Subject: Crop-spraying drone, 30 litres

Hello,

We supply spraying contractors who treat terraces, orchards and wet fields that a tractor can't reach. They want a multi-rotor crop-spraying drone that lifts 30 kg of liquid. We expect to take 1,000 a year. It sells in the middle of the market, so cost matters, but a cheap machine that breaks in season is no use to us.

With a full tank it must be able to hover for 0.13 hours (nearly 8 minutes) and still have a fifth of its charge. It has to take the pack that our contractors already own: 51.8 V, 28 Ah, 9.5 kg, 240 mm wide, 122 mm long and 268 mm high. The pack has an upright guide groove in each narrow side and plugs in downward. Changing it must need no tools.

With the pack and hand controller, but no liquid, we can accept 42 kg. Ready to fly, it must stand within a 3 by 3 m pad. For the road it must fold without tools to fit a pickup bed of 1.6 by 1.2 m.

We need a total spray rate of 8 litres a minute. The pilot must be able to change the droplet size from the ground without changing parts.

If one motor stops with a full tank, the drone should come down level and under control. It must also survive a 2 g landing on hard ground with a full tank. It works in dust and pesticide, and is hosed down every evening. A farm workshop should be able to change a broken arm with hand tools.

We know that you are a small drone maker who assembles by hand at benches. Please keep skilled fitting out of it, and make sure that the tooling pays for itself at this volume.

Regards,
Purchasing, farm equipment

## Design

**What the brief asks of the structure**

The empty aircraft is budgeted at 27.5 kg. With the 9.5 kg pack and 30 kg of liquid it takes off at 67 kg, or 657 N. Three cases size it: hover, all rotors at full thrust, and a 2 g landing.

**1. Six rotors, so that a stopped motor can be survived**

- Four 1.4 m propellers would fit the pad and hover on less power, but three left running can't balance the machine. Eight would add two motors, controllers and folding arms. Six is the smallest even number that works.
- Each rotor hovers at 657 / 6 = 110 N and can give 220 N.
- The propellers are 880 mm across. The side rotors stand at x = ±880, y = ±455 mm, the end rotors at y = ±840 mm, measured at the height of the blades. The tips of a side pair pass about 30 mm apart.
- Nose, front right and rear left turn anticlockwise, the others clockwise. With directions simply alternating, any loss would force the opposite rotor to zero thrust, with no margin for control. In this order, and with the side motors leaning 4° to add to their yaw, if the front right motor stops, 214 N at the nose, 214 rear right, 180 rear left, 34 front left and 15 at the tail balance lift, pitch, roll and yaw.
- The price is that a loss at front left or rear left can't be balanced in yaw. So before release the nose and tail motors, still fixed in the model that follows, must each get a servo that leans them sideways: with 178 N at each end and 150 N on each rotor of the diagonal pair still whole, 2 × 178 N × 0.84 m × sin 6° = 31 N·m then holds the 30 N·m of yaw left over. The servos' speed and travel are still open, their weight comes off a hover time with 1 % to spare on paper, and the drone must have landed level, with its heading held, after the loss of each motor in turn.

**2. Tank and battery side by side in the frame**

- A pack on top of the tank would reach 741 + 268 = 1,009 mm and raise the centre of gravity. Instead, the tank hangs between two side beams and the pack stands behind it.
- The liquid's centre is 62 mm ahead of the middle and the pack's 138 mm behind. With the rest balanced, the centre of gravity moves from 8 mm ahead with a full tank to 35 mm behind with an empty one. The rotors trim that.
- The tank is rotationally moulded HDPE with a 3.2 mm wall. Its wide head rests on the beams through 3 mm rubber strips.

**3. A ladder frame tied by sheet**

- Two 60 × 60 × 3 mm crossbeams and two 25 × 60 × 2.5 mm side beams are 6061-T6 box section, sawn, milled and drilled. They need no welding jig.
- At full thrust, each side beam's end passes on 110 N × 0.555 m + 220 N × 0.17 m = 98 N·m. A deck above and a floor below, 62 mm apart, take this as 1.6 kN.
- Spring pins of 6 mm carry the shear beside the M5 screws. Even one pin alone would load the 2 mm sheet to 1,600 / (6 × 2) = 133 MPa.
- The same sheets enclose the front and rear electronics bays.

**4. Arms that fold with their leads inside**

- Arms that pull off would mean opening six power connections and four hoses at every trip. Folding arms keep them closed.
- The side pins lean 14°, so the front arms fold above the frame and the rear arms below it, into shared clips. The end arms fold to the left, each into a sprung catch.
- A side rotor puts 220 N × 0.703 m = 155 N·m on its fold. Over about 50 mm between the socket's cheeks, the 10 mm hardened pin sees 3.1 kN at each end, and about 250 MPa in bending.
- A lever collar clamps the root into a half shell with a 900 N pull. It locks 15° past dead centre, and a sprung catch stops it from opening.
- The carbon tubes are 40 × 36 mm. Where the tube leaves its root, 220 N × 631 mm / 2,161 mm³ = 64 MPa.

**5. Direct-drive motors and free blades**

- Hover takes 3.85 N·m at 3,160 rpm, against a rating of 4. Full thrust takes 7.8 N·m, against a peak of 9. A gearbox would add wear and noise, and the outrunner doesn't need one.
- Two 6001 bearings carry the 12 mm shaft. A circlip passes thrust to the lower one, which bears on a shoulder of the die-cast base.
- The blades hinge on 8 mm pins, so they lie back for transport and fly out straight. Each root pulls an estimated 3.7 kN at 4,500 rpm. The 12 mm thick nylon root is moulded in two shots to avoid voids.

**6. Droplet size set by speed**

- A pressure nozzle ties droplet size to its orifice and flow, so changing it means changing parts. Four 62 mm ribbed discs, each on its own motor, change it by speed, up to 12,000 rpm.
- They hang about 350 mm under the side arms.
- Two 5 l/min pumps each feed one pair. Check valves close when the pumps stop.

**7. Heavy current on short paths**

- Hover draws 8,800 W / 51.8 V = 170 A; full thrust takes about 540 A for seconds.
- The pack plugs into the rear power board. Half the current goes on to the front board through two 16 mm² cables a pole, at most 135 A each, on 160 A terminals.
- Each board feeds three speed controllers, which sit under their motors. Finned aluminium mounts cool them.
- Motor leads, signal leads and hoses run inside the beams and past the fold pins. Split membrane grommets seal the leads where they enter the bays.

**8. Splayed skids**

- At 2 g each leg takes 67 × 9.81 × 2 / 4 = 329 N. The foot stands 144 mm out from the knee, so the 25 × 1.5 mm tube sees 47 N·m, or 77 MPa, with no help counted from the braces. The 5.3 mm bolt holes leave about 440 mm³ of section modulus, so at most 108 MPa there.

**Making**

- Die-cast A380: sockets, collars, mount tops, motor bases, bells and hubs. Draft is cast in, and machining is limited to working seats and holes.
- Moulded glass-filled nylon: blades, rails, nozzle shells, brackets and clamps. Most tools open in a straight line; some cross holes are drilled in jigs.
- Sheet: decks, floors and hatches are laser-cut; the floors have one bend.
- Turned and hardened: fold pins, blade pins and motor shafts.
- Bought: motor stators and magnet rings, controllers, carbon tubes, pumps, disc motors, radar, cameras, radio and flight control.

**Assembly and service**

1. Fit nut blocks, brackets, clips and battery rails to the side beams.
2. Bond the sockets to the crossbeams, then pin and screw on decks and floors.
3. Fit the skids, then the finished arms with their pins and collars.
4. Seal and plug the arm leads through the hatch in each floor.
5. Lower the tank, with its pumps, partly in the battery's space, move it forward and down into place, and couple its one electrical plug and two hoses.
6. Fit braces, radar, covers, propellers and pack.

An arm comes off the same way, with hand tools; its signal plugs lie under the cover. The pack lifts out once a sprung plunger is pulled 6 mm.

**Check against the brief**

- 30 kg of liquid: the thrust is there, 110 N of 220 N a rotor; that the motors can hold it without overheating isn't shown.
- 0.13 h of hover: not shown. 28 Ah × 51.8 V × 0.8 / 8,800 W = 0.132 h rests on an estimated power, without the nose and tail servos. What they weigh beyond about 0.6 kg must be saved elsewhere, and the time confirmed in flight with them fitted.
- 42 kg: met if the weight budget holds, 37.65 kg with the hand controller.
- 3 × 3 m pad: met, 2.64 × 2.56 m over the blade tips.
- Pickup bed: met, about 1.4 × 1.0 m with the blades laid back.
- Given pack, changed without tools: its 240 × 122 × 268 mm fit, and the latch needs no tools. Its groove, latch pocket, contacts and current limit are assumed, and must be checked on a contractor's pack before release.
- 8 l/min: the pumps are rated at 10 together; to be tested through valves and pipes.
- Droplet size: adjustable from the ground; the range is to be tested.
- One motor stopped: missed for the two left side motors, where heading is lost. The other four cases balance on paper and are to be flown. They need up to 7.6 N·m from a motor and leave little thrust for control, so only for a prompt landing.
- 2 g landing: the skid tube holds if four legs share the load, 108 MPa against a yield of about 240 MPa. A landing on one foot is still to be worked out with the braces; the nylon leg brackets are to be drop-tested.
- Dust, chemicals and hosing: to be tested.
- Arm changed with hand tools: met. A broken socket is worse, because it is bonded and takes its crossbeam with it. That stays open: the socket needs a bedding that a workshop can part, or the buyer must say whether a spare crossbeam will do.
- Cost, and tooling that pays at 1,000 a year: not costed; quotes are needed before tools are ordered.
- No skilled fitting: to be proved by a trial build at the benches.
- Lasting a season: needs an endurance run of folds, bearings and blades.

Two other margins are thin. Hover uses 96 % of the motor's rated torque, so hot days need a temperature test, and a larger motor if it overheats. The nylon blade root, at an estimated 29 MPa, needs a fatigue test.

design.py (build123d, millimetres) builds the pieces and their assembly, and ends with product, the parts list, where each made piece names the folder of its shop programs. Its other words: bodies: what moves as one, the first standing still; joins: how the copies of a body hold; joints: a tree, each at 0 in the pose drawn; stops: copies that meet at the end of a range; cables: drawn only; order: each copy with the way it comes from, and how far; show: about six seconds of the product at work; limbs: a latch, tab or flap that bends as part of its piece; yearly: how many are made in a year; spec: the ratings, loads, sizes and flows of such a product; drives: what moves each axis; tools: tool points with their payload; balances: it walks, flies, swims or balances. Part 1 of 5:

FILE: design.py
"""Six-rotor crop sprayer, 30 litres. The nose points to +y, the right side is +x."""
from functools import cache
from math import atan2, cos, degrees, radians, sin, tan

from build123d import *


# Frame
FRAME_Z = 585
BEAM, BEAM_WALL, BEAM_R, BEAM_Y, MITRE_X = 60, 3, 10, 315, 161
SIDE_W, SIDE_WALL, SIDE_R, SIDE_X = 25, 2.5, 3, 153.5
FRAME_TOP, FRAME_LOW = FRAME_Z + BEAM / 2, FRAME_Z - BEAM / 2
BEAM_IN, BEAM_OUT = BEAM_Y - BEAM / 2, BEAM_Y + BEAM / 2
SIDE_IN, SIDE_OUT = SIDE_X - SIDE_W / 2, SIDE_X + SIDE_W / 2
SHEET, SHEET_BEND_R, BAY_Y, BAY_WALL_X = 2, 2, 201, 140  # deck and bay floor
DECK_Z, FLOOR_Z, BAY_WALL_H = FRAME_TOP + SHEET, FRAME_LOW - SHEET, SHEET + BEAM - 0.5
TONGUE_SCREWS = [(s * x, 313) for s in (1, -1) for x in (125, 149)]
BLOCK_W, BLOCK_L, BLOCK_H, BLOCK_Y, BLOCK_HOLES, BLOCK_THREAD = 19, 41, 54.7, 264, (-7, 15), 10  # nut blocks in the side beams' ends
FRAME_SCREWS = TONGUE_SCREWS + [(s * SIDE_X, BLOCK_Y + y) for s in (1, -1) for y in BLOCK_HOLES]
FRAME_PIN_D, FRAME_PIN_L, BLOCK_PIN, TONGUE_PINS = 6, 12, 4, [(s * 137, 313) for s in (1, -1)]  # spring pins take the shear off the screws
FRAME_PINS = TONGUE_PINS + [(s * SIDE_X, BLOCK_Y + BLOCK_PIN) for s in (1, -1)]
RIVET_HOLE, RIVET_HEAD_H = 6, 0.5  # rivet nut M4 with reduced head
ARM_PORTS, ARM_PORT_D, SIDE_PORT_D = (-80, 0, 80), 35, 30  # cable holes in the beams
HOSE_PORTS, HOSE_PORT_D = [(s * 96, 324) for s in (1, -1)], 14
SIDE_SPACER_D, BEAM_SPACER_D, SPACER_PLAY = 8, 10, 0.2  # spacers keep the bolts from crushing the beams
FLOOR_PORTS, FLOOR_PORT_D = [(s * 120, 267) for s in (1, -1)], 25
SIDE_WINDOW, SIDE_WINDOWS, MIDDLE_WINDOW, MIDDLE_WINDOW_AT = (74, 28, 8), [(99, 268), (-99, 268)], (56, 19, 8), (0, 276)  # leads rise through them to the hub
HOSE_CLIPS, BEAD = (-70, 90), 1.2
HATCH_X, HATCH_IN, HATCH_OUT, HATCH_LAND, HATCH_STAND = 91, 218, 271, 5, 4  # the window through which a hand reaches plugs and terminals
HATCH_SCREWS = [(s * x, y) for s in (1, -1) for x in (42, HATCH_X + 6) for y in (HATCH_IN - 7.5, HATCH_OUT + 7.5)]

# Arms
SWEEP, FOLD_TILT, MOTOR_LEAN, END_RISE = 11.5, 14, 4, 6.5
SIDE_PIN, END_PIN = 31, 78  # from the beam to the fold pin
SIDE_REACH, END_REACH = 703, 431  # from the fold pin to the rotor
SIDE_FOLD, END_FOLD = 95, 92
TUBE_D, TUBE_BORE = 40, 36
ROOT_R, ROOT_TAPER, ROOT_PLAY, GLUE_GAP = 21.4, 0.8, 0.04, 0.3
ROOT_BACK, ROOT_NECK, ROOT_END, ROOT_SEAT, ROOT_THROAT = -18, 32, 72, 22, 13
ROOT_FLAT, FORK_GAP, FORK_DEPTH, SEAT_RELIEF = 19.65, 26, 20, 0.8
SEAT_R, SEAT_DRAFT, CHEEK_Z, SLOT_BACK, END_SLOT_BACK = 27, 0.7, 26.5, -26.5, -22.4
TONGUE_L, TONGUE_IN, TONGUE_OUT, STOCK = 46, 20.4, 26.85, 0.4
END_FLANGE_W, END_FLANGE_H, END_FLANGE_T, END_DROP, END_WRAP = 96, 58.4, 6, 2, 5.5
END_BOLTS = [(u, v) for u in (-38, 38) for v in (-13, 13)]
PIN_D, PIN_PLAY, PIN_HEAD_D, PIN_HEAD_H, PIN_SLOT, PIN_THREAD, SPOT_D = 10, 0.06, 14, 4, 2, 8.5, 16
PIN_L, ROOT_FLAT_END = 2 * CHEEK_Z + 0.1, SPOT_D / 2 + 1
WASHER_T, LEAD_IN = 1.6, 0.5
DOWEL_D, DOWEL_L, DOWEL_AT, DOWEL_TIP = 4, 8, END_BOLTS[-1][0], 25.4  # under each root; it clocks the tube
HOOK_T, HOOK_W, HOOK_R, HOOK_Z, HOOK_EAR, HOOK_KNEE, HOOK_LIP, HOOK_RAMP, HOOK_FREE = 0.8, 16, 3.2, -22.5, 16, 7, 13, 25, 3.5  # holds a folded end arm by its dowel
HOOK_WINDOW = (-5, 1.2, -3.5, 3.5, 1)

# Lock collar
COLLAR_AT, COLLAR_W, COLLAR_R, COLLAR_FLAT, GATE_R = 57, 22, 39.5, 38.8, 37.5
KNUCKLE, KNUCKLE_R, KNUCKLE_W, GATE_PIN_D = (0, -34), 6, 8, 5
STUD_PIN, CAM_PIN, CROSS_PIN_D, STUD_SLOT, HEAD_SLOT, HEAD_SEAT = (-11, 34), (22, 34), 7.9, 4.8, 7.6, 3
CAM_R, CAM_THROW, CAM_PAST, LEVER_T, LEVER_TIP = 8, 1.5, 15, 4.5, -34  # the lever shuts with 50 N, 15 degrees past dead centre
GATE_POCKET_R, GATE_POCKETS = 29.8, range(-62, 40, 19)
CATCH_T, CATCH_Z, CATCH_FREE, CATCH_SCREWS = 0.5, COLLAR_W / 2 + 0.5, 8, [polar(41.2, a) for a in (21, 32)]  # the lever's safety catch
BARB_IN, BARB_OUT, BARB_Y, BARB_W, BARB_H = 28.5, 33.3, -14, 4, 2.3
GATE_CLEAR, GATE_OPEN, STUD_OPEN, LEVER_CLEAR, LEVER_OPEN = 80, 102, 118, 135, 174

# Motor mount, measured from where the rotor's axis meets the arm's
MOUNT_IN, MOUNT_OUT, MOUNT_W, MOUNT_H, TUB_H, MOUNT_WALL, SPLIT = -164, 50, 47, 26, 35, 2.5, 0.3
TUBE_END, SADDLES = -94, (-161, -119, -94)
TUBE_PEG, TUBE_PEG_D = (-116, 0), 6  # sets the motor's lean and keeps the mount from turning
MOUNT_LUGS, LUG_H, TUB_LUG_H = [(x, s * 27.5) for x in (-148, -106, -14) for s in (1, -1)], 7, 8
RIM_Y, RIM_H = 27, 3  # a ridge stiffens the seam beside the motor
FINS, FIN_PITCH, FIN_FIRST, FIN_TOP, HOOD_TOP = 8, 7, -113, 38, 41
HOSE_EXIT, TUB_PORT_D, PHASE_X, PHASE_SLOT = -147, 11, -36, (7, 17, 3)
LAMP_D, LAMP_H = 37, 15
MOTOR_SCREWS = [(x, y) for x in (-20, 20) for y in (-9, 9)]
ESC_SCREWS, ESC_IN, ESC_OUT, ESC_TOP = [(-57, -7), (-57, 7)], -76, 22, 8

# Motor and propeller
MOTOR_D, STATOR_D, STATOR_BORE, STATOR_Z, STATOR_H = 104, 96, 60, 40, 20
SHAFT_D, BEARING_D, BEARING_W, BEARING_ZS = 12, 28, 8, (30, 54)  # bearings 6001
BASE_TOP, BEARING_SEAT_D, PRELOAD_H = BEARING_ZS[1] + BEARING_W, BEARING_D + 0.02, 1.4  # seats H7; the upper ring floats on a wave washer
RING_Z, RING_TOP, RING_SEAT_D, BELL_LOW, BELL_TOP = 38, 63, 101, 60.6, 70
SHAFT_END, SHAFT_HEAD_D, SHAFT_HEAD_H, SHAFT_PRESS, SHAFT_SEAT_D, CLIP_GROOVE_D = 27, 18, 3, 0.04, 12.005, 11.5  # seats k5, groove to DIN 471
HUB_SCREWS = [(15.5 * cos(radians(a)), 15.5 * sin(radians(a))) for a in (45, 135, 225, 315)]  # 31 mm circle
BLADE_AT, BLADE_ROOT_T, BLADE_ROOT_D, BLADE_FOLD, HUB_T, PLATE_T = 35, 12, 32, 106, 6.5, 3
PIVOT_D, PIVOT_PLAY, PIVOT_PRESS, PIVOT_HEAD_D, PIVOT_HEAD_H, PIVOT_SINK, PIVOT_THREAD, BLADE_BUSH_D = 8, 0.05, 0.04, 11, 1.5, 0.2, 9.5, 11
THRUST_T, DRAG_H = 0.8, 1  # a wave washer gives the blade's hinge 0.25 N m of friction, however its screw is tightened
BLADE_Z = BELL_TOP + HUB_T + THRUST_T + BLADE_ROOT_T / 2
PLATE_Z = BLADE_Z + BLADE_ROOT_T / 2 + THRUST_T + DRAG_H
PIVOTS, PIVOT_TOP = [(BLADE_AT, 0), (-BLADE_AT, 0)], PLATE_Z + PLATE_T + 0.1 - BELL_TOP
PLATE_OUTLINE = [(47, 11, 10), (27, 13, 8), (16, 25, 14), (-16, 25, 14), (-27, 13, 8), (-47, 11, 10)]
PLATE_OUTLINE += [(-x, -y, r) for x, y, r in PLATE_OUTLINE]
# station from the bolt, leading edge, trailing edge, blade angle, thickness: 880 mm across, 280 mm pitch
BLADE_ROWS = [(8, 13, -13, 0, 11), (17, 13, -13, 0, 10.8), (29, 14, -15, 4, 9.4), (48, 17, -22, 14, 6.8), (78, 21, -33, 19, 5.8),
              (118, 24, -39, 16.5, 4.6), (175, 23, -35, 12.5, 4.2), (240, 20, -30, 9.5, 3.6), (305, 17, -24, 7.5, 3),
              (360, 14, -20, 6.5, 2.5), (390, 9, -18, 6, 2.1), (405, 1, -15, 6, 1.8)]
BLADE_EDGE, BLADE_CAMBER = 1, 0.02  # 110 N at 3160 rpm and 3.85 N m; 220 N at 4500 rpm and 7.8 N m
HEART_D, HEART_T, HEART_L = 24, 4.2, 52  # the first shot of the blade's root

# Nozzles
POST_AT = {"front": -60, "rear": -105}
FOOT_SCREWS, FOOT_T = [(x, y) for x in (-22.5, 22.5) for y in (-10, 10)], 4.5
POST_D, POST_WALL, POST_TOP, POST_L, POST_BOLTS, POST_LEAN = 28, 1.5, 9, 181, (36, 178), 7
NOZZLE_AT, NOZZLE_LEAN, NOZZLE_R, NECK_SEAT = 194, 11, 21, 19
SPIN_MOTOR_D, SPIN_MOTOR_TOP, SPIN_MOTOR_LOW, GRIP_Z = 34, -46, -108, -55
NOZZLE_EARS, EAR_T = [(-24.5, -88), (24.5, -88)], 3
FEED_Y, FEED_D, FEED_BEND_R, VALVE_Z, VALVE_H = -33, 6, 12, 6, 48
FEED_PATH = [(0, FEED_Y, VALVE_Z + 14), (0, FEED_Y, -101), (0, FEED_Y + 11, -115)]
DISC_D, DISC_Z, DISC_RIBS = 62, -125, 24
AERIAL_AT = 395

# Landing gear
LEG_D, LEG_WALL, LEG_BEND_R, SLEEVE_D = 25, 1.5, 70, 32
LEG_X, LEG_Y, KNEE_Z, SKID_X, SKID_Y = 165, 224, 497, 239, 348
BRACKET_T, BRACKET_DROP, LEG_BOLT_DROP, LEG_BOLT_SEAT = 4, 46, 28, 18
BRACKET_BOLTS = [(y, z) for y in (-15, 15) for z in (-20, 20)]
SKID_PATH = [(LEG_X, -LEG_Y, FRAME_LOW - BRACKET_T), (LEG_X, -LEG_Y, KNEE_Z), (SKID_X, -SKID_Y, SLEEVE_D / 2)]
SKID_PATH += [(x, -y, z) for x, y, z in reversed(SKID_PATH)]
BRACE_Z, BRACE_D, BRACE_WALL, BRACE_IN, BRACE_OUT = 208, 14, 1.5, 15, 17
TEE_BOLTS, TEE_T = [(-21, 0), (22, 22), (29, -8)], 4
PEG_D, PEG_HOLE_D, PEG_H, TEE_PEG, HUB_PEG = 5, 5.4, 2, 45, 44  # pegs of the clamps stand in cross holes of legs and braces
HUB_D, HUB_H, RADAR_D, RADAR_H = 96, 16, 70, 88
RADAR_SCREWS = [(26, 0), (0, 26), (-26, 0), (0, -26)]
CLIP_D, CLIP_W, CLIP_T, CLIP_MOUTH, CLIP_SCREWS = 56, 28, 5, 33, [(y, z) for y in (-20, 20) for z in (-19, 19)]

# Tank: three blocks, each grown by the edge radius. Height, half width, rear, front, rear corner, front corner across and along
TANK_SUMP = [(282, 54, -22, 102, 8, 8, 12), (321, 106, -50, 115, 14, 16, 24), (400, 114, -53, 119, 14, 18, 27)]
TANK_TRUNK = [(378, 126, -58, 186, 12, 34, 68), (650, 126, -58, 186, 12, 10, 20)]
TANK_HEAD = [(630, 153, -53, 180, 14, 14, 20), (651, 170, -63, 194, 16, 14, 20), (713, 168, -62, 191, 16, 14, 20), (729, 152, -48, 168, 12, 10.5, 15)]
TANK_WALL, TANK_R, TANK_SPLIT_Y = 3.2, 12, 55
SUMP_BEADS, SUMP_BEAD_R, SUMP_BEAD_Z = [(x, -25.5) for x in (-28, 28)], 40, 340  # they stiffen the sump's back
TANK_TOP, TANK_SIDE, TANK_LEDGE = TANK_HEAD[-1][0] + TANK_R, TANK_TRUNK[0][1] + TANK_R, TANK_TRUNK[0][0] - TANK_R
FILLER_AT, FILLER_TILT, FILLER_D, FILLER_BORE, FILLER_PITCH, CAP_D, CAP_H = (133, TANK_SPLIT_Y, 778), 14, 90, 72, 4, 100, 24
TETHER_AT = (0, 56)  # the eye on the cap's rim
DRAIN_D, DRAIN_BORE, DRAIN_Y, DRAIN_Z, DRAIN_PITCH, DRAIN_CAP_D, DRAIN_CAP_H = 36, 22, 72, 250, 2, 46, 17  # ahead of the radar
FILLER_H, DRAIN_H, NECK_STEP, NECK_WALL, NECK_SPIGOT = 22, 14, 2.5, 4.6, 8  # both necks are spin-welded into the tank
TANK_MOUNTS, MOUNT_BUSH_D, MOUNT_SLEEVE_L = [(y, -19) for y in (-36, 140)], 14, 29  # screws in rubber bushes keep the tank down on its pads
TANK_PAD_W, TANK_PAD_L, TANK_PAD_T, TANK_PAD_Y = 12, 190, TANK_HEAD[0][0] - TANK_R - FRAME_TOP, 60
SIDE_BOLTS = [(s * LEG_Y + y, z) for s in (1, -1) for y, z in BRACKET_BOLTS]
INSERT_D, INSERT_L, INSERT_H, INSERT_BITE = 10, 12, 0.5, 0.06  # knurled inserts, set hot in blind pockets of the wall
SEAL_GAP, SEAL_STOP, BUSH_HOLE_D, VENT_D, VENT_Z = 2, 1.9, 16, 6, (5.5, 8)
PUMP_X, PUMP_Y, PUMP_SCREWS = 40, 160, [(-30, 0), (30, 0)]

# Battery
BATTERY_W, BATTERY_Y, BATTERY_L, BATTERY_LOW, BATTERY_TOP, HANDLE_TOP = 240, -138, 122, 410, 668, 678
RAIL_W, RAIL_X, RAIL_T, RAIL_L, RAIL_WALL, RAIL_PLAY, FUNNEL = 30, 114, 4, 130, 3, 0.3, 6
RAIL_SCREWS = [(y, z) for y in (-23, 23) for z in (-19, 19)]
LATCH_Z, LATCH_D, LATCH_PITCH, LATCH_THREAD, LATCH_PIN, LATCH_TRAVEL = 24, 12, 1.5, 20, 6, 6  # index plunger M12 x 1.5 in the right rail
SOCKET_Y, SOCKET_TOP, SOCKET_W, SOCKET_L, SOCKET_SCREWS = -222, 650, 80, 20, (-50, 50)
KNIVES, KNIFE_T, KNIFE_W, KNIFE_H, SLOT_W, SLOT_H = (-34, -24, -14, 0, 14, 24, 34), 3, 14, 18, 8, 21  # three blades a pole; the middle one carries data

# Covers: right halves of plan and cross-section, and the side profile, with y away from the tank
COVER_Z, COVER_WALL, COVER_DRAFT, GASKET_T = DECK_Z + 2, 2.4, 3, 3
FRONT_TOP, REAR_TOP, TAIL_Y = 692, 668, 350
FRONT_PLAN = [(176, 209, 10), (176, 342, 24), (138, 370, 40)]
FRONT_CROSS = [(190, 600), (190, 664), (162, 698, 10), (106, 698, 6), (94, FRONT_TOP, 6), (44, FRONT_TOP, 4), (38, FRONT_TOP + 3, 4)]
FRONT_SIDE = [(196, 600), (386, 600), (386, 618), (341, 702, 12), (222, 702, 6), (196, 676)]
REAR_PLAN = [(36, 260, 6), (58, 238, 6), (58, 203, 7), (125, 203, 4), (125, 176, 8), (176, 176, 12), (176, 334, 14), (160, TAIL_Y, 14)]
REAR_CROSS = [(190, 600), (190, 642), (163, 675, 8), (145, 675, 6), (126, REAR_TOP, 6), (44, REAR_TOP, 4), (38, REAR_TOP + 3, 4)]
REAR_SIDE = [(162, 600), (366, 600), (366, 638), (326, 678, 10), (202, 678, 10), (162, 622)]
FRONT_VENT, REAR_VENT = (65, 275, 38, 86), (85, 296, 44, 64)  # centre, width, length
PANEL_OUTLINE, PANEL_STEP, GRILLE_PLUG = [(109, 0), (107, 24, 6), (99, 33, 6)], [(50, 0), (43, 6, 2)], 1.6
PILLARS = [(s * x, y) for s in (1, -1) for x, y in ((SIDE_X, 226), (53, 328))]
FRONT_PILLAR, REAR_PILLAR = 65, 40
MAST_X, MAST_Y, MAST_Z, ANTENNA_D, ANTENNA_H = 136, 320, 721, 32, 59

# Electronics
VOLTS, BOARD_R = 51.8, 3
POWER_BOARD, POWER_BOARD_Y, POWER_BOARD_T, POWER_STAND = (194, 46), 230, 2.6, 10  # it hangs under the deck with its parts downward
POWER_HOLES = [(s * x, y) for s in (1, -1) for x, y in ((92, -18), (66, -18), (54, 18.5))]
ARM_SOCKETS, PLUG_PITCH, PLUG_Z, PLUG_BACK = [(x, -4) for x in (50, 0, -50)], 11, 20, 11
LINK_TERMINALS, TERMINAL_W, TERMINAL_H, LUG_T, LUG_Z, LUG_L = [(s * 82, y) for s in (1, -1) for y in (-6, 16)], 13, 12, 1.5, 4.5, 30
AUX_OUTLETS, AUX_PITCH, AUX_PLUG_H = [(x, 17) for x in (-16, 16, 32)], 5, 17  # hub, power module, spray controller
POLE_PADS = [(x, -SOCKET_Y - POWER_BOARD_Y) for x in (KNIVES[1], KNIVES[-2])]
# hole and places of the solder pins
POLE_PINS = 2.2, [(4.2 * u, 4.2 * v) for u in (0.5, -0.5, 1.5, -1.5, 2.5, -2.5) for v in (0, -1, 1)]
TERMINAL_PINS = 1.9, [(4 * u, 4 * v) for u in (0, -1, 1) for v in (0, -1, 1)]
PLUG_PINS = 2.2, [(u, v) for u in (-2, 2) for v in (-2, 2)]
HUB_BOARD, HUB_BOARD_Y, HUB_BOARD_T, HUB_STAND = (124, 36), 303, 1.6, 8
HUB_HOLES = [(x, y) for x in (-58, 58) for y in (-14, 14)]
HUB_PLUGS, SIGNAL_PLUG_H = [(17 * k - 42.5, y) for y in (-10, 10) for k in range(6)], 10
HUB_INLET = HUB_PLUGS[9]
HUB_SOCKETS = {"Motor plug": (3, (1, 4, 7, 8)), "Signal plug": (4, (0, 3, 5, 6, 11)), "Bus plug": (5, (2, 10))}  # pins and places
POWER, LINK, PHASE, BUS, SENSOR, COAX, BRANCH_HOSE, MAIN_HOSE = 6, 8, 4, 3.5, 3, 2.5, 8, 12  # diameters of leads and hoses
# diameter and place of each lead in the seals of the bays
POLE_RISE = 5
END_WAYS = {"lower": (POWER, PLUG_PITCH / 2, -POLE_RISE), "upper": (POWER, -PLUG_PITCH / 2, POLE_RISE), "signal": (BUS, 0, 10.5)}
REAR_WAYS = END_WAYS | {"signal": (BUS, 9.5, 6), "disc": (BUS, 6, 9.5)}
FRONT_WAYS = REAR_WAYS | {"aerial": (COAX, 1.5, 11.5)}
SIDE_WAYS = {"plus": (LINK, 0, 3.5), "minus": (LINK, 0, -5.5), "signal": (BUS, 0, 10)}
CAMERA_WAYS = {"camera": (BUS, 0, 4), "video": (COAX, -5, 0)}
RADAR_WAYS = CAMERA_WAYS | {"radar": (BUS, 0, -3)}
TANK_SOCKET_H, TANK_PLUG_L = 10, 34
MODULES = {"Flight controller": (0, 241, 72, 46, 20), "Power module": (-68, 234, 46, 30, 16), "Radio": (68, 234, 46, 32, 20),
           "Satellite receiver": (94, 322, 44, 38, 14), "Spray controller": (-94, 322, 44, 38, 18)}  # place and size on the front deck
CAMERA_Y, CAMERA_DROP, CAMERA_W, CAMERA_STRAP, CAMERA_EAR, CAMERA_SCREWS = 322, 24, 64, 20, 9, (-16, 16)
TEE_Y, TEE_DROP, TEE_INLET, METER_L, PUSH_IN = 286, 34, 18, 50, 14

ADD, CUT, KEEP = Mode.ADD, Mode.SUBTRACT, Mode.INTERSECT
X, Y, Z = Vector(1, 0, 0), Vector(0, 1, 0), Vector(0, 0, 1)


# Sketches and features

def slope(angle):
    return tan(radians(angle))


def polar(r, angle):
    return r * cos(radians(angle)), r * sin(radians(angle))


def both_sides(half):
    return [*half, *((-p[0], *p[1:]) for p in reversed(half))]


def outline(points, inset=0):
    """A polygon of (x, y) or (x, y, corner radius)."""
    with BuildSketch() as s:
        turn = sum(a[0] * b[1] - a[1] * b[0] for a, b in zip(points, [*points[1:], points[0]]))
        Polygon(*[p[:2] for p in points][::1 if turn > 0 else -1], align=None)
        for x, y, r in (p for p in points if len(p) == 3):
            fillet(s.vertices().sort_by_distance((x, y, 0))[0], r)
    return Face(s.face().outer_wire().offset_2d(-inset)) if inset else s.face()


def rect(x0, x1, y0, y1, r=0):
    with BuildSketch() as s, Locations(((x0 + x1) / 2, (y0 + y1) / 2)):
        RectangleRounded(abs(x1 - x0), abs(y1 - y0), r) if r else Rectangle(abs(x1 - x0), abs(y1 - y0))
    return s.face()


def centred(w, h, r=0, at=(0, 0)):
    return rect(at[0] - w / 2, at[0] + w / 2, at[1] - h / 2, at[1] + h / 2, r)


def disc(d, at=(0, 0)):
    return Face(Wire.make_circle(d / 2, Plane((*at, 0))))


def hexagon(flats):
    return outline([polar(flats / 2 / cos(radians(30)), a) for a in range(0, 360, 60)])


def pad(sketch, start, end, draft=0, mode=ADD, on=Plane.XY):
    """Extrudes a sketch (or several) from one height over the plane to another; draft narrows it on the way."""
    solids = []
    for face in sketch if isinstance(sketch, list) else [sketch]:
        solid = Solid.extrude(Pos(0, 0, start) * face, (0, 0, end - start))
        if draft:
            sides = [f for f in solid.faces() if abs(f.normal_at().Z) < 0.5]
            solid = solid.draft(sides, Plane((0, 0, start), z_dir=(0, 0, end - start)), draft)
        solids.append(solid.moved(on.location))
    add(solids, mode=mode)


def pad_both(sketch, width, draft=1, mode=ADD):
    """Extrudes to both sides of the parting plane z = 0."""
    for side in (1, -1):
        pad(sketch, 0, side * width / 2, draft, mode)


def holes(spots, d, start, end, on=Plane.XY, draft=0):
    pad([disc(d, at) for at in spots], start, end, draft, CUT, on)


def spin(profile, mode=ADD, on=Plane.XY):
    """Revolves a profile of (radius, height) about the plane's normal."""
    add(Solid.revolve(Plane.XZ * outline(profile), 360, Axis.Z).moved(on.location), mode=mode)


def blind_m5(mouth, depth):
    """A tapped hole, with what its drill leaves under the thread."""
    spin([(0, 0), (2.5, 0), (2.5, depth), (2.1, depth), (2.1, depth + 1.8), (0, depth + 3.1)], CUT, mouth)


def lead_in(d, mouth, out):
    spin([(0, 0), (d / 2 + LEAD_IN, 0), (0, -d / 2 - LEAD_IN)], CUT, Plane(mouth, z_dir=out))


def tube_along(path, d, bore):
    with BuildPart() as p:
        with BuildSketch(Plane(path @ 0, z_dir=path % 0)):
            Circle(d / 2)
            Circle(bore / 2, mode=CUT)
        sweep(path=path)
    return p.part


def bent_line(points, r):
    with BuildLine() as line:
        FilletPolyline(*points, radius=r)
    return line.wire()


def seat(at, way):
    """The place of a screw or fitting whose head looks along way."""
    return Plane(at, z_dir=way).location


# Skeleton. Arms: nose, front right, rear right, tail, rear left, front left

ARMS = ["nose", "front right", "rear right", "tail", "rear left", "front left"]
END_ARMS, FRONT_ARMS, REAR_ARMS, SPRAY_ARMS = (0, 3), (1, 5), (2, 4), (1, 2, 4, 5)
HAND = [1, -1, 1, -1, -1, 1]  # the side of its own y to which each arm folds
SPIN = [1, 1, -1, -1, 1, -1]  # anticlockwise from above is 1
ROTOR_SET = [21, -18, -67, 88, 58, 24]  # where each rotor stands, from its arm
BLADE_SET = [(0, 0), (0, -2), (0, 0), (0, -15), (0, 0), (18, -18)]  # how far each blade is turned on its hinge, anticlockwise from above
BLADE_STOW, STOW_SPLAY = 84, [30, 20, 5, 30, 5, 20]
ENDS = [Rot(0, 0, 0), Rot(0, 0, 180)]
ARM_BASES = [Pos(0, BEAM_OUT, FRAME_Z - END_DROP) * Rot(0, 0, 90), Pos(MITRE_X, BEAM_Y, FRAME_Z) * Rot(0, 0, SWEEP), Pos(MITRE_X, -BEAM_Y, FRAME_Z) * Rot(0, 0, -SWEEP)]
ARM_BASES += [ENDS[1] * base for base in ARM_BASES]
ARM_LINES = [base * (Rot(0, -END_RISE, 0) * Pos(END_PIN, 0, 0) if i in END_ARMS else Pos(SIDE_PIN, 0, 0)) for i, base in enumerate(ARM_BASES)]
HINGES = [line * Rot(FOLD_TILT * k, 0, 0) for line, k in zip(ARM_LINES, (0, -1, -1, 0, 1, 1))]
REACH = [END_REACH if i in END_ARMS else SIDE_REACH for i in range(6)]
MOUNTS = [line * Pos(reach, 0, 0) * Rot(MOTOR_LEAN * k, 0, 0) for line, reach, k in zip(ARM_LINES, REACH, (0, 1, -1, 0, 1, -1))]
COLLARS = [hinge * Pos(COLLAR_AT, 0, 0) * Rot(0, 0, 90 - 90 * hand) * Plane.YZ.location for hinge, hand in zip(HINGES, HAND)]
ROTORS = [mount * Rot(0, 0, angle) for mount, angle in zip(MOUNTS, ROTOR_SET)]
BLADES = [rotor * end * Pos(BLADE_AT, 0, BLADE_Z) * Rot(0, 0, a) for rotor, pair in zip(ROTORS, BLADE_SET) for end, a in zip(ENDS, pair)]
FEET = [MOUNTS[i] * Pos(POST_AT["front" if i in FRONT_ARMS else "rear"], 0, -TUB_H) * ENDS[i > 3] for i in SPRAY_ARMS]
POSTS = [foot * Rot(-POST_LEAN, 0, 0) for foot in FEET]
NOZZLES = [post * Pos(0, 0, -NOZZLE_AT) * Rot(NOZZLE_LEAN, 0, 0) for post in POSTS]
FOLDED_ARM = Plane(HINGES[1] * Rot(0, 0, -SIDE_FOLD))
CLIP_AT = FOLDED_ARM.origin - FOLDED_ARM.x_dir * (FOLDED_ARM.origin.Y / FOLDED_ARM.x_dir.Y) - Vector(SIDE_OUT, 0, FRAME_Z)
LEG_WAY = (Vector(SKID_PATH[4]) - Vector(SKID_PATH[3])).normalized()
TEE_AT = Vector(SKID_PATH[4]) + LEG_WAY * ((BRACE_Z - KNEE_Z) / LEG_WAY.Z)
BRACE_WAY = Vector(0, 0, BRACE_Z) - TEE_AT
BRACE_ANGLE, BRACE_L = LEG_WAY.get_angle(BRACE_WAY), round(BRACE_WAY.length) - BRACE_IN - BRACE_OUT
BRACE_HOLES = [(TEE_PEG - BRACE_OUT, Plane.YZ), (round(BRACE_WAY.length - HUB_PEG - BRACE_OUT, 1), Plane.XZ)]
LEG_HOLES = [Plane((TEE_AT.X, s * TEE_AT.Y, TEE_AT.Z), z_dir=(x, s * y, z)) for x, y, z in [LEG_WAY.cross(BRACE_WAY)] for s in (1, -1)]
CORNERS = [(1, 1), (1, -1), (-1, -1), (-1, 1)]
FILLER = Pos(FILLER_AT) * Rot(0, FILLER_TILT, 0)
DRAIN = Pos(0, DRAIN_Y, DRAIN_Z) * Rot(180, 0, 0)
PUMPS = [Pos(s * PUMP_X, PUMP_Y, TANK_LEDGE) * Rot(0, 180, 0) for s in (1, -1)]
KEEL, SUMP = TANK_SUMP[:2]
OUTLETS = [seat((s * PUMP_X, (KEEL[3] + SUMP[3]) / 2, (KEEL[0] + SUMP[0]) / 2), (0, SUMP[0] - KEEL[0], KEEL[3] - SUMP[3])) * Pos(0, 0, TANK_R) for s in (1, -1)]
LEVEL_SWITCHES = [seat((s * (KEEL[1] + 3 * SUMP[1]) / 4, -10, (KEEL[0] + 3 * SUMP[0]) / 4), (s * (SUMP[0] - KEEL[0]), 0, KEEL[1] - SUMP[1])) * Pos(0, 0, TANK_R) for s in (1, -1)]
TANK_INSERTS = [seat((s * TANK_SIDE, y, FRAME_Z + z), X * s) for s in (1, -1) for y, z in TANK_MOUNTS] + [pump * Pos(*at) for pump in PUMPS for at in PUMP_SCREWS]
TAIL_FACE = Pos(0, TAIL_Y, COVER_Z) * Rot(90 + COVER_DRAFT, 0, 0)


# Frame

def make_crossbeam():
    with BuildPart() as p:
        pad(centred(BEAM, BEAM, BEAM_R, (BEAM_Y, 0)), -MITRE_X - 10, MITRE_X + 10, on=Plane.YZ)
        pad(centred(BEAM - 2 * BEAM_WALL, BEAM - 2 * BEAM_WALL, BEAM_R - BEAM_WALL, (BEAM_Y, 0)), -MITRE_X - 10, MITRE_X + 10, mode=CUT, on=Plane.YZ)
        for s in (1, -1):
            split(bisect_by=Plane((s * MITRE_X, BEAM_Y, 0), z_dir=(s, slope(SWEEP), 0)), keep=Keep.BOTTOM)
        holes(TONGUE_SCREWS, 5.3, -BEAM, BEAM)
        holes(TONGUE_PINS, FRAME_PIN_D, -BEAM, BEAM)  # the beam drains through the lower pins
        holes([(x, CAMERA_Y) for x in CAMERA_SCREWS], RIVET_HOLE, 0, -BEAM)
        holes(HOSE_PORTS, HOSE_PORT_D, 0, -BEAM)
        for d, wall in ((6.4, BEAM_IN), (BEAM_SPACER_D + SPACER_PLAY, BEAM_OUT)):
            holes([(u, v - END_DROP) for u, v in END_BOLTS], d, -BEAM_Y, -wall, Plane.XZ)
        holes([(x, 0) for x in ARM_PORTS], ARM_PORT_D, -BEAM_IN, -BEAM_Y, Plane.XZ)
        holes([(0, 0)], ARM_PORT_D, -BEAM_Y, -BEAM_OUT, Plane.XZ)
    return p.part


def make_right_side_beam():
    with BuildPart() as p:
        pad(centred(SIDE_W, BEAM, SIDE_R), -BEAM_IN, BEAM_IN, on=Plane.XZ)
        pad(centred(SIDE_W - 2 * SIDE_WALL, BEAM - 2 * SIDE_WALL, SIDE_R - SIDE_WALL), -BEAM_IN, BEAM_IN, mode=CUT, on=Plane.XZ)
        holes([(0, s * (BLOCK_Y + y)) for s in (1, -1) for y in BLOCK_HOLES], 5.3, -BEAM, BEAM)
        holes([(0, s * (BLOCK_Y + BLOCK_PIN)) for s in (1, -1)], FRAME_PIN_D, -BEAM, BEAM)
        holes([(BATTERY_Y + y, z) for y, z in RAIL_SCREWS], RIVET_HOLE, 0, -SIDE_W, Plane.YZ)
        holes(TANK_MOUNTS, MOUNT_BUSH_D, -SIDE_W, SIDE_W, Plane.YZ)
        holes([(0, y) for y in HOSE_CLIPS], RIVET_HOLE, 0, -BEAM)  # hose clips on the right, drains on the left
        holes(SIDE_BOLTS, 5.5, 0, -SIDE_W, Plane.YZ)
        holes(SIDE_BOLTS, SIDE_SPACER_D + SPACER_PLAY, 0, SIDE_W, Plane.YZ)
        holes(CLIP_SCREWS, RIVET_HOLE, 0, SIDE_W, Plane.YZ)
        holes([(LEG_Y, 0), (-LEG_Y, 0)], SIDE_PORT_D, 0, -SIDE_W, Plane.YZ)
    return p.part


def make_left_side_beam():
    return mirrored(make_right_side_beam(), Plane.YZ)


def mirrored(piece, plane):
    with BuildPart() as p:
        add(piece)
        mirror(about=plane, mode=Mode.REPLACE)
    return p.part


def make_nut_block():
    """It fills the side beam's end, and stops against the spacers of the leg bracket."""
    r = FRAME_PIN_D / 2
    with BuildPart() as p:
        Box(BLOCK_W, BLOCK_L, BLOCK_H)
        for s in (1, -1):
            for y in BLOCK_HOLES:
                blind_m5(Plane((0, y, s * BLOCK_H / 2), z_dir=Z * -s), BLOCK_THREAD)
            spin([(0, 0), (r, 0), (r, FRAME_PIN_L - 3), (0, FRAME_PIN_L - 1.2)], CUT, Plane((0, BLOCK_PIN, s * BLOCK_H / 2), z_dir=Z * -s))
            lead_in(FRAME_PIN_D, (0, BLOCK_PIN, s * BLOCK_H / 2), Z * s)
    return p.part


def deck(plan):
    pad(outline(both_sides(plan), -1), 0, SHEET)
    pad([centred(*MIDDLE_WINDOW, MIDDLE_WINDOW_AT), *(centred(*SIDE_WINDOW, at) for at in SIDE_WINDOWS)], 0, SHEET, mode=CUT)
    holes(FRAME_SCREWS, 5.5, 0, SHEET)
    holes(FRAME_PINS, FRAME_PIN_D, 0, SHEET)
    holes(PILLARS, 4, 0, SHEET)
    holes([(x, POWER_BOARD_Y + y) for x, y in POWER_HOLES], 4.2, 0, SHEET)
    holes([(x, HUB_BOARD_Y + y) for x, y in HUB_HOLES], 4.2, 0, SHEET)


def make_front_deck():
    with BuildPart() as p:
        deck([(FRONT_PLAN[0][0], BAY_Y + 1, 4), *FRONT_PLAN[1:]])
    return p.part


def make_rear_deck():
    with BuildPart() as p:
        deck([(REAR_PLAN[3][0], BAY_Y + 1, 4), *REAR_PLAN[4:]])
        pad(centred(SOCKET_W + 0.6, SOCKET_L + 0.6, 4, (0, -SOCKET_Y)), 0, SHEET, mode=CUT)
        holes([(x, -SOCKET_Y) for x in SOCKET_SCREWS], 4.5, 0, SHEET)
    return p.part


def floor_plan():
    """The flat of the bay floor, from its bend outward."""
    return both_sides([(BAY_WALL_X, BAY_Y + SHEET + SHEET_BEND_R), (BAY_WALL_X, 250, 2), (SIDE_OUT - 2, 250, 4), (SIDE_OUT - 2, BEAM_IN, 4), (158, BEAM_Y + 9, 4),
                       (114, BEAM_Y + 9, 4), (108, BEAM_IN + 18, 4)])


def floor_holes():
    return [(FRAME_SCREWS, 5.5), (FRAME_PINS, FRAME_PIN_D), (FLOOR_PORTS, FLOOR_PORT_D), ([(0, TEE_Y)], 4.5), (HATCH_SCREWS, 4.2)]


def hatch_window(grown=0):
    return rect(-HATCH_X - grown, HATCH_X + grown, HATCH_IN - grown, HATCH_OUT + grown, 3 + grown)


def make_bay_floor():
    """Ties the beams together underneath, and walls the bay off from tank and battery."""
    flat_from, top = BAY_Y + SHEET + SHEET_BEND_R, BAY_WALL_H
    with BuildPart() as p:
        pad(outline(floor_plan()), 0, SHEET)
        pad(outline([(flat_from + 1, 0), (BAY_Y, 0, SHEET + SHEET_BEND_R), (BAY_Y, top), (BAY_Y + SHEET, top), (BAY_Y + SHEET, SHEET, SHEET_BEND_R), (flat_from + 1, SHEET)]),
            -BAY_WALL_X, BAY_WALL_X, on=Plane.YZ)
        for spots, d in floor_holes():
            holes(spots, d, 0, SHEET)
        pad(hatch_window(), 0, SHEET, mode=CUT)
    return p.part


def make_bay_hatch():
    x, edge = HATCH_X + 11, HATCH_OUT + HATCH_LAND + 0.5
    with BuildPart() as p:
        pad(outline(both_sides([(x, HATCH_IN - 12.5, 5), (x, HATCH_OUT + 12.5, 5), (34, HATCH_OUT + 12.5, 5), (26, edge, 5)])), 0, SHEET)
        holes(HATCH_SCREWS, 3.4, 0, SHEET)
    return p.part


def make_hatch_gasket():
    with BuildPart() as p:
        pad(hatch_window(HATCH_LAND), 0, GASKET_T)
        pad(hatch_window(), 0, GASKET_T, mode=CUT)
    return p.part


def make_bay_sealant():
    """A bead along the floor's open seams, and in the wedges beside the crossbeam's corners."""
    with BuildPart() as p:
        pad(rect(BAY_Y, BEAM_IN + BEAM_R / 2, FLOOR_Z, FRAME_TOP), -SIDE_IN, SIDE_IN, on=Plane.YZ)
        pad(rect(BAY_Y + SHEET + BEAD, BEAM_IN - BEAD, FRAME_LOW + BEAD, FRAME_TOP - BEAD), -SIDE_IN, SIDE_IN, mode=CUT, on=Plane.YZ)
        pad([rect(BAY_Y, BEAM_Y, FLOOR_Z, FRAME_TOP - 2 * BEAD), rect(BAY_Y + SHEET + BEAD, BEAM_Y, FRAME_Z, FRAME_TOP)], BEAD - BAY_WALL_X, BAY_WALL_X - BEAD, mode=CUT, on=Plane.YZ)
        pad(centred(BEAM, BEAM, BEAM_R, (BEAM_Y, FRAME_Z)), -SIDE_X, SIDE_X, mode=CUT, on=Plane.YZ)
        add(Pos(0, 0, FLOOR_Z) * make_bay_floor(), mode=CUT)
    return p.part


def make_camera_bracket():
    x, low = CAMERA_W / 2, -CAMERA_DROP - CAMERA_EAR
    with BuildPart() as p:
        pad(outline([(x + SHEET, 0, SHEET + SHEET_BEND_R), (x + SHEET, low), (x, low), (x, -SHEET, SHEET_BEND_R),
                     (-x, -SHEET, SHEET_BEND_R), (-x, low), (-x - SHEET, low), (-x - SHEET, 0, SHEET + SHEET_BEND_R)]), -CAMERA_STRAP / 2, CAMERA_STRAP / 2, on=Plane.XZ)
        fillet(p.edges().filter_by(Axis.X).group_by(Axis.Z)[0], 5)
        holes([(u, 0) for u in CAMERA_SCREWS], 4.8, 0, -SHEET)
        holes([(0, -CAMERA_DROP)], 4.5, -CAMERA_W, CAMERA_W, Plane.YZ)
    return p.part


@cache
def battery_rail_moulding():
    """Its long tongue, tapered at the top, runs in a groove of the battery, whose shoulder rests on it. The boss above takes the latch."""
    back, tip, half, low = -SIDE_W / 2, RAIL_X - SIDE_X, RAIL_W / 2 + 0.2, RAIL_T - RAIL_L
    top = RAIL_T + (SIDE_IN - BATTERY_W / 2) * slope(0.5)
    tongue = both_sides([(half, low, 5), (half, -12, 20), (half - 5, top, 4)])
    with BuildPart() as hollow:
        pad(outline(tongue, RAIL_WALL), back, tip + RAIL_WALL, 0.5, on=Plane.YZ)
        pad([centred(2 * RAIL_W, 2.6, 0, (0, low * k / 5)) for k in range(1, 5)], tip, back, 0.6, CUT, Plane.YZ)
    with BuildPart() as p:
        pad(centred(60, BEAM - 2 * SIDE_R, 5, (0, -BEAM / 2)), back, back - RAIL_T, 1, on=Plane.YZ)
        pad(outline(tongue), back, tip, 0.5, on=Plane.YZ)
        pad([disc(20, (0, LATCH_Z)), *(rect(y - 1.7, y + 1.7, top - 1, LATCH_Z - 6) for y in (-5, 5))], back, back - LATCH_THREAD, 0.8, on=Plane.YZ)
        add(hollow.part, mode=CUT)
        screws = [(y, z - BEAM / 2) for y, z in RAIL_SCREWS]
        holes(screws, 4.8, back, back - RAIL_T, Plane.YZ)
        holes(screws, 7.4, back, back - RIVET_HEAD_H, Plane.YZ)
        holes([(0, LATCH_Z)], LATCH_D - 2, back, back - LATCH_THREAD, Plane.YZ, 0.8)
    return p.part


def make_battery_rail():
    with BuildPart() as p:
        add(battery_rail_moulding())
        holes([(0, LATCH_Z)], LATCH_D, 0, -2 * SIDE_W, Plane.YZ)
    return p.part


@cache
def arm_clip_moulding():
    """Two jaws that hold the folded arms, one rising and one falling; their bores flare to both faces. Hard TPU, 74 Shore D."""
    x, z, lip = CLIP_AT.X, CLIP_AT.Z, CLIP_MOUTH / 2
    with BuildPart() as p:
        spine = [(1, 29), (x - 26, z - 3), (x - 4, z - 26), (22, 22, 10)]
        pad_both(outline(spine + [(q[0], -q[1], *q[2:]) for q in reversed(spine)]), CLIP_W - 1)
        pad_both(rect(0, CLIP_T, -27, 27), 52, 0.5)
        pocket = [(6, 27, 2), (x - 21, z - 6, 1.5), (x - 8, z - 22, 1.5), (17, 24, 10)]
        for side in (1, -1):
            pad(outline(pocket + [(u, -v, r) for u, v, r in reversed(pocket)]), side * 2, side * CLIP_W / 2, -1, CUT)
        pad_both([disc(CLIP_D, (x, s * z)) for s in (1, -1)], CLIP_W)
        for s in (1, -1):
            spin([(0, -15), (24.9, -15), (20.8, 0), (24.9, 15), (0, 15)], CUT, Plane((x, s * z, 0)))
            pad_both(outline([(x, s * z - lip), (x + 14, s * z - lip), (x + 32, s * z - 26), (x + 32, s * z + 26), (x + 14, s * z + lip), (x, s * z + lip)]), CLIP_W + 1, -14, CUT)
    return p.part


def make_arm_clip():
    with BuildPart() as p:
        add(arm_clip_moulding())
        holes([(z, y) for y, z in CLIP_SCREWS], 4.5, -1, CLIP_T + 1, Plane.YZ)
    return p.part


# Arm folds. x runs along the arm from the fold pin, z along the pin, and the arm folds to +y

def seat_r(x):
    return SEAT_R + (COLLAR_AT - x) * slope(SEAT_DRAFT)


def root_r(x):
    return ROOT_R + x * slope(ROOT_TAPER)


def cradle(start, back):
    """Two cheeks take the rotor's moment from the pin. The half shell is the stop, and is relieved so that its lips carry none of that moment."""
    tip, r = COLLAR_AT + COLLAR_W / 2, root_r(back) + ROOT_PLAY
    spin([(0, start), (seat_r(start), start), (seat_r(tip), tip), (0, tip)], on=Plane.YZ)
    pad(disc(2 * r), back, tip, -ROOT_TAPER, CUT, Plane.YZ)
    pad(disc(2 * (root_r(FORK_DEPTH + 4) + SEAT_RELIEF), (SEAT_RELIEF, 0)), FORK_DEPTH + 4, tip, -ROOT_TAPER, CUT, Plane.YZ)
    pad(rect(-10, 50, -r - 0.05, r + 0.05, 1.5), back, tip, -ROOT_TAPER, CUT, Plane.YZ)
    pad(outline([(back, 50), (back + 1, 27, 3), (10, 12, 10), (19, -2, 6), (tip + 1, -3.5), (tip + 1, 50)]), -45, 45, mode=CUT)


def fold_holes():
    holes([(0, 0)], PIN_D, -40, 40)
    for s in (1, -1):
        holes([(0, 0)], SPOT_D, s * CHEEK_Z, s * 40)
        lead_in(PIN_D, (0, 0, s * CHEEK_Z), Z * s)
    holes([(COLLAR_AT, 0)], 3, 0, 40, Plane.XZ)


BEAM_END = Plane(Rot(FOLD_TILT, 0, 0))  # level with the crossbeam


def tongue_spots(spots):
    """The screws or pins of the tongues, seen from the fold pin."""
    return [tuple((ARM_LINES[2].inverse() * Pos(x, -y, FRAME_Z)).position)[:2] for x, y in spots if x > 0]


def side_socket_core():
    """Hollows the socket's back from the crossbeam's side, and the corner over its cheek."""
    across = Plane(BEAM_END.location * Plane.YZ.location)
    with BuildPart() as p:
        loft([across.offset(x) * outline([(y0, -z), (y0, z), (y1, z, r), (y1, -z, r)])
              for x, y0, y1, z, r in ((-SIDE_PIN, 2, -27.5, TONGUE_IN - 0.1, 3), (-6, 1, -22, TONGUE_IN - 0.8, 15))], ruled=True)
        pad(disc(5.5, polar(28.6, 55)), 14 - SIDE_PIN, -SIDE_PIN - 2, -1.5, on=across)
        pad(rect(12.5, 24, 19, 31), -SIDE_PIN, -SIDE_PIN - TONGUE_L, -1.2, on=across)
    return p.part


@cache
def side_socket_casting():
    across, round_from = Plane(BEAM_END.location * Plane.YZ.location), 8
    square = centred(BEAM / cos(radians(SWEEP)), BEAM, BEAM_R).outer_wire()
    circle = Wire([Edge.make_three_point_arc(*((e @ t).normalized() * seat_r(round_from) for t in (0, 0.5, 1))) for e in square.order_edges()])
    end = -SIDE_PIN - TONGUE_L
    with BuildPart() as p:
        loft([across.offset(-SIDE_PIN) * Face(square), across.offset(round_from) * Face(circle)], ruled=True)
        cradle(round_from, SLOT_BACK)
        pad(disc(38), -SIDE_PIN, SLOT_BACK, -4, CUT, Plane.YZ)
        for s in (1, -1):
            with BuildPart():
                pad(outline([(-SIDE_PIN, -19.5), (-SIDE_PIN, 19.5), (end, 19.5 - TONGUE_L * slope(SWEEP), 4), (end, -18.5, 4)]), 0, s * BEAM / 2, on=BEAM_END)
                pad(outline([(-SIDE_PIN, s * TONGUE_IN), (end, s * (TONGUE_IN + 1)), (end, s * (TONGUE_OUT + STOCK)), (-SIDE_PIN, s * (TONGUE_OUT + STOCK + 0.6))]),
                    -BEAM, BEAM, mode=KEEP, on=Plane(BEAM_END.location * Plane.XZ.location))
        add(side_socket_core(), mode=CUT)
    return p.part


def make_right_socket():
    with BuildPart() as p:
        add(side_socket_casting())
        for s in (1, -1):
            pad(rect(-SIDE_PIN - TONGUE_L - 1, -SIDE_PIN, -25, 25), s * TONGUE_OUT, s * BEAM, mode=CUT, on=BEAM_END)
        holes(tongue_spots(TONGUE_SCREWS), 5, -BEAM, BEAM, BEAM_END)
        holes(tongue_spots(TONGUE_PINS), FRAME_PIN_D, -BEAM, BEAM, BEAM_END)
        fold_holes()
    return p.part


def make_left_socket():
    return mirrored(make_right_socket(), Plane.XY)


END_FACE = Plane(Pos(-END_PIN, 0, 0) * Rot(0, END_RISE, 0) * Plane.YZ.location)  # the crossbeam's outer face


def end_socket_bed():
    """The crossbeam, seen from the end socket."""
    with BuildPart() as p:
        pad(centred(BEAM, BEAM, BEAM_R, (END_DROP, -BEAM / 2)), -END_FLANGE_W / 2 - 5, END_FLANGE_W / 2 + 5, on=Plane(END_FACE.location * Plane.YZ.location))
    return p.part


@cache
def end_socket_casting():
    """Its flange is a saddle round the beam's corners, so that the walls bear on the beam and the hollow is shut."""
    back = -END_PIN - 12
    with BuildPart() as p:
        pad(centred(END_FLANGE_W, END_FLANGE_H, 12), back, back + 27, 1.2, on=Plane.YZ)
        split(bisect_by=END_FACE.offset(END_FLANGE_T), keep=Keep.BOTTOM)
        cradle(back, END_SLOT_BACK)
        split(bisect_by=END_FACE.offset(-END_WRAP), keep=Keep.TOP)
        add(end_socket_bed(), mode=CUT)
        spin([(0, back), (25.2, back), (24, END_SLOT_BACK - 4, 2), (19.3, END_SLOT_BACK - 4), (19, END_SLOT_BACK), (0, END_SLOT_BACK)], CUT, Plane.YZ)
    return p.part


def make_nose_socket():
    with BuildPart() as p:
        add(end_socket_casting())
        holes(END_BOLTS, 6.4, -1, END_FLANGE_T + 1, END_FACE)
        fold_holes()
    return p.part


def make_tail_socket():
    return mirrored(make_nose_socket(), Plane.XZ)


def make_arm_root():
    """Bonded on the tube. Its ball end is forked, so that the leads pass beside the pin."""
    bore = (TUBE_D + GLUE_GAP) / 2
    with BuildPart() as p:
        with BuildSketch():
            with BuildLine():
                back = (ROOT_BACK, (ROOT_R ** 2 - ROOT_BACK ** 2) ** 0.5)
                RadiusArc(back, (0, ROOT_R), ROOT_R)
                Polyline((0, ROOT_R), (ROOT_NECK - 2, ROOT_R), (ROOT_NECK, root_r(ROOT_NECK)), (ROOT_END, root_r(ROOT_END)), (ROOT_END, bore + 0.5), (ROOT_END - 0.5, bore),
                         (ROOT_SEAT, bore), (ROOT_SEAT, TUBE_BORE / 2), (ROOT_THROAT, TUBE_BORE / 2), (ROOT_THROAT, 0), (ROOT_BACK, 0), back)
            make_face()
        revolve(axis=Axis.X)
        pad(rect(-30, FORK_DEPTH, -30, 30), -FORK_GAP / 2, FORK_GAP / 2, mode=CUT)
        for s in (1, -1):
            pad(rect(-30, ROOT_FLAT_END, -30, 30), s * ROOT_FLAT, s * 30, mode=CUT)
            lead_in(PIN_D, (0, 0, s * ROOT_FLAT), Z * s)
        holes([(0, 0)], PIN_D, -30, 30)
        holes([(DOWEL_AT, 0)], DOWEL_D + 0.1, 0, -30)
    return p.part


DOWEL = Pos(DOWEL_AT, 0, -DOWEL_TIP)
HOOK_BOLT = END_FACE.from_local_coords((0, END_BOLTS[0][1], END_FLANGE_T))
HOOK_DROP = (HOOK_BOLT.Z - HOOK_Z + HOOK_T) / cos(radians(END_RISE))

HOOK_HEEL = HOOK_BOLT - END_FACE.y_dir * HOOK_DROP


def make_fold_catch():
    """A leaf under a bolt of the end socket. The dowel of the folding arm rides up its lip and drops into its window; a finger presses it down to let go."""
    heel, knee = Vector(HOOK_HEEL.X, HOOK_HEEL.Z), Vector(HOOK_KNEE, HOOK_HEEL.Z)
    foot, lip = Vector(polar(HOOK_EAR, 90 - END_RISE)), Vector(polar(HOOK_LIP, -HOOK_RAMP))
    corners = [(heel + foot,), (heel, HOOK_R + HOOK_T), (knee, HOOK_R), (knee + lip,), (knee + lip + Vector(polar(HOOK_T, 90 - HOOK_RAMP)),),
               (knee + Vector(slope(HOOK_RAMP / 2), 1) * HOOK_T, HOOK_R + HOOK_T), (heel + Vector(slope(45 + END_RISE / 2), 1) * HOOK_T, HOOK_R),
               (heel + foot + Vector(polar(HOOK_T, -END_RISE)),)]
    with BuildPart() as p:
        pad(outline([(at.X, at.Y, *r) for at, *r in corners]), -HOOK_W / 2, HOOK_W / 2, on=Plane.XZ)
        pad(rect(*HOOK_WINDOW), HOOK_Z, HOOK_Z - HOOK_T, mode=CUT)
        holes([(0, END_BOLTS[0][1])], 6.2, END_FLANGE_T - 1, END_FLANGE_T + 2, END_FACE)
    return p.part


def make_fold_pin():
    """Full thrust puts 3.1 kN on each end, and 250 MPa of bending into it. Its screw seats on its end, so the cheeks are not drawn in."""
    r, head = (PIN_D - PIN_PLAY) / 2, PIN_HEAD_D / 2
    with BuildPart() as p:
        spin([(0, PIN_HEAD_H), (head - 0.8, PIN_HEAD_H), (head, PIN_HEAD_H - 0.8), (head, 0), (r, 0), (r, 1 - PIN_L), (r - 1, -PIN_L), (0, -PIN_L)])
        blind_m5(Plane.XY.offset(-PIN_L), PIN_THREAD)
        pad(centred(PIN_SLOT, 2 * PIN_HEAD_D), PIN_HEAD_H - PIN_SLOT, PIN_HEAD_H, mode=CUT)
    return p.part


def cross_pin(hole):
    r, h = CROSS_PIN_D / 2, COLLAR_W / 2
    spin([(0, -h), (r, -h), (r, h - 0.5), (r - 0.5, h), (0, h)], on=Plane(Rot(0, 0, 90)))
    holes([(0, 0)], hole, -PIN_D, PIN_D, Plane.YZ)


def make_anchor_pin():
    with BuildPart() as p:
        cross_pin(4)
    return p.part


def make_cam_pin():
    """The lock's stud is turned in it until the shut lever pulls with 900 N; a set screw then locks it."""
    with BuildPart() as p:
        cross_pin(4.1)
        holes([(0, 0)], 3, 0, COLLAR_W)
        pad(centred(2 * PIN_D, HEAD_SLOT), HEAD_SEAT, PIN_D, mode=CUT, on=Plane.YZ)
    return p.part


# Lock collar. z runs along the arm, y is up, and the gate lies on +x

def fork_slot(x0, x1, floor, way, width):
    """A slot in the middle plane that opens along y."""
    with BuildPart() as p:
        pad(rect(x0, x1, -width / 2, width / 2), -floor, -floor - way * 60, -1, on=Plane.XZ)
    return p.part


def back_slots():
    return [fork_slot(STUD_PIN[0] - 5, 4, STUD_PIN[1] - 5, 1, STUD_SLOT)]


def gate_slots():
    return [fork_slot(-4, 30, STUD_PIN[1] - 2.05, 1, STUD_SLOT), fork_slot(-10, KNUCKLE_R + 1, KNUCKLE[1] + KNUCKLE_R + 1, -1, KNUCKLE_W + 0.5)]


def lever_slots():
    return [fork_slot(4, 40, CAM_PIN[1] - CAM_R - 0.3, 1, HEAD_SLOT)]


CAM_CENTRE = Vector(CAM_PIN) + Vector(polar(CAM_THROW, 180 - CAM_PAST))


@cache
def collar_back_casting():
    with BuildPart() as p:
        with BuildSketch(mode=Mode.PRIVATE) as ring:
            Circle(COLLAR_R)
            add(disc(15, STUD_PIN))
            Circle(SEAT_R + 0.02, mode=CUT)
            add([rect(-3, 50, -50, 50), rect(-50, -COLLAR_FLAT, -50, 50)], mode=CUT)
            add(disc(2 * KNUCKLE_R + 1, KNUCKLE), mode=CUT)
        pad_both(ring.face(), COLLAR_W, 1.5)
        with BuildSketch(mode=Mode.PRIVATE) as tongue:
            add([disc(2 * KNUCKLE_R, KNUCKLE), rect(-9, 0, KNUCKLE[1] - 4, KNUCKLE[1] + 5)])
        pad_both(tongue.face(), KNUCKLE_W, 2)
        for s in (1, -1):
            holes([polar(33.2, 180 + 14 * k) for k in range(-4, 6) if k], 5.2, s * 1.5, s * COLLAR_W / 2, draft=-3)
        pad_both([disc(6.4, STUD_PIN), disc(5.2, (-33.2, 0))], COLLAR_W, -3, CUT)
        add(back_slots(), mode=CUT)
    return p.part


def make_collar_back():
    with BuildPart() as p:
        add(collar_back_casting())
        holes([STUD_PIN], CROSS_PIN_D + 0.1, -COLLAR_W, COLLAR_W)
        holes([KNUCKLE], GATE_PIN_D + 0.2, -COLLAR_W, COLLAR_W)
        holes([(0, 0)], 3.4, 0, -50, Plane.YZ)
    return p.part


@cache
def collar_gate_casting():
    """The cam lies in a cup, whose lip keeps the stud in its fork. A barb on the side takes the lever's catch."""
    face, side = CAM_CENTRE.X - CAM_R, COLLAR_W / 2
    pockets = [Rot(0, 0, a) * centred(8, 5.4, 2.4, (GATE_POCKET_R, 0)) for a in GATE_POCKETS]
    with BuildPart() as p:
        with BuildSketch(mode=Mode.PRIVATE) as ring:
            Circle(GATE_R)
            add(rect(-50, 1, -50, 50), mode=CUT)
            add(outline([(face, 50), (face, 24, 5), (45, 24), (45, 50)]), mode=CUT)
            add(outline([(1, 30), (1, 42, 3), (face + 0.6, 42, 1.5), (face + 1.5, 39.2, 0.8), (face, CAM_CENTRE.Y + 2.1, CAM_R), (face, 30)]))
            add(disc(2 * KNUCKLE_R, KNUCKLE))
            Circle(root_r(COLLAR_AT), mode=CUT)
        pad_both(ring.face(), COLLAR_W, 1.5)
        for s in (1, -1):
            pad(pockets[:2] + pockets[3:], s * 1.2, s * side, -3, CUT)
            holes([(6.8, 27.5), (18.6, 20)], 3.6, s * 1.2, s * side, draft=-3)
        pad_both(rect(GATE_R - 2, GATE_R, -6, 0), 3)  # the runner's pad, on which the lever stops
        pad(pockets[2], side - 2.4, -side, -2.4, CUT)
        pad(outline([(BARB_IN, side), (BARB_IN, side + BARB_H), (BARB_IN + 0.8, side + BARB_H), (BARB_OUT, side)]), -BARB_Y - BARB_W / 2, BARB_W / 2 - BARB_Y, on=Plane.XZ)
        add(gate_slots(), mode=CUT)
    return p.part


def make_collar_gate():
    with BuildPart() as p:
        add(collar_gate_casting())
        holes([KNUCKLE], GATE_PIN_D, -COLLAR_W, COLLAR_W)
    return p.part


def make_lock_lever():
    r, bosses = GATE_R + LEVER_T, [disc(7, at) for at in CATCH_SCREWS]
    with BuildPart() as p:
        with BuildSketch(mode=Mode.PRIVATE) as lever:
            Circle(r)
            Circle(GATE_R + 0.03, mode=CUT)
            add(outline([(0, 0), (60, 0), (60, 40), (24, 34), (20, 26)]), mode=KEEP)
            add(outline([(GATE_R + 0.03, 0), (r, 0), (r, LEVER_TIP, 1), (GATE_R + 0.03, LEVER_TIP, 2)]))
            add(disc(2 * CAM_R, (CAM_CENTRE.X, CAM_CENTRE.Y)))
        pad_both(lever.face(), COLLAR_W)
        for end in (CATCH_Z, -COLLAR_W / 2):
            pad(bosses, 0, end, 1)
            holes(CATCH_SCREWS, 2.3, 0, end, draft=-0.5)
        pad_both(disc(8.1, CAM_PIN), COLLAR_W, -0.5, CUT)
        add(lever_slots(), mode=CUT)
    return p.part
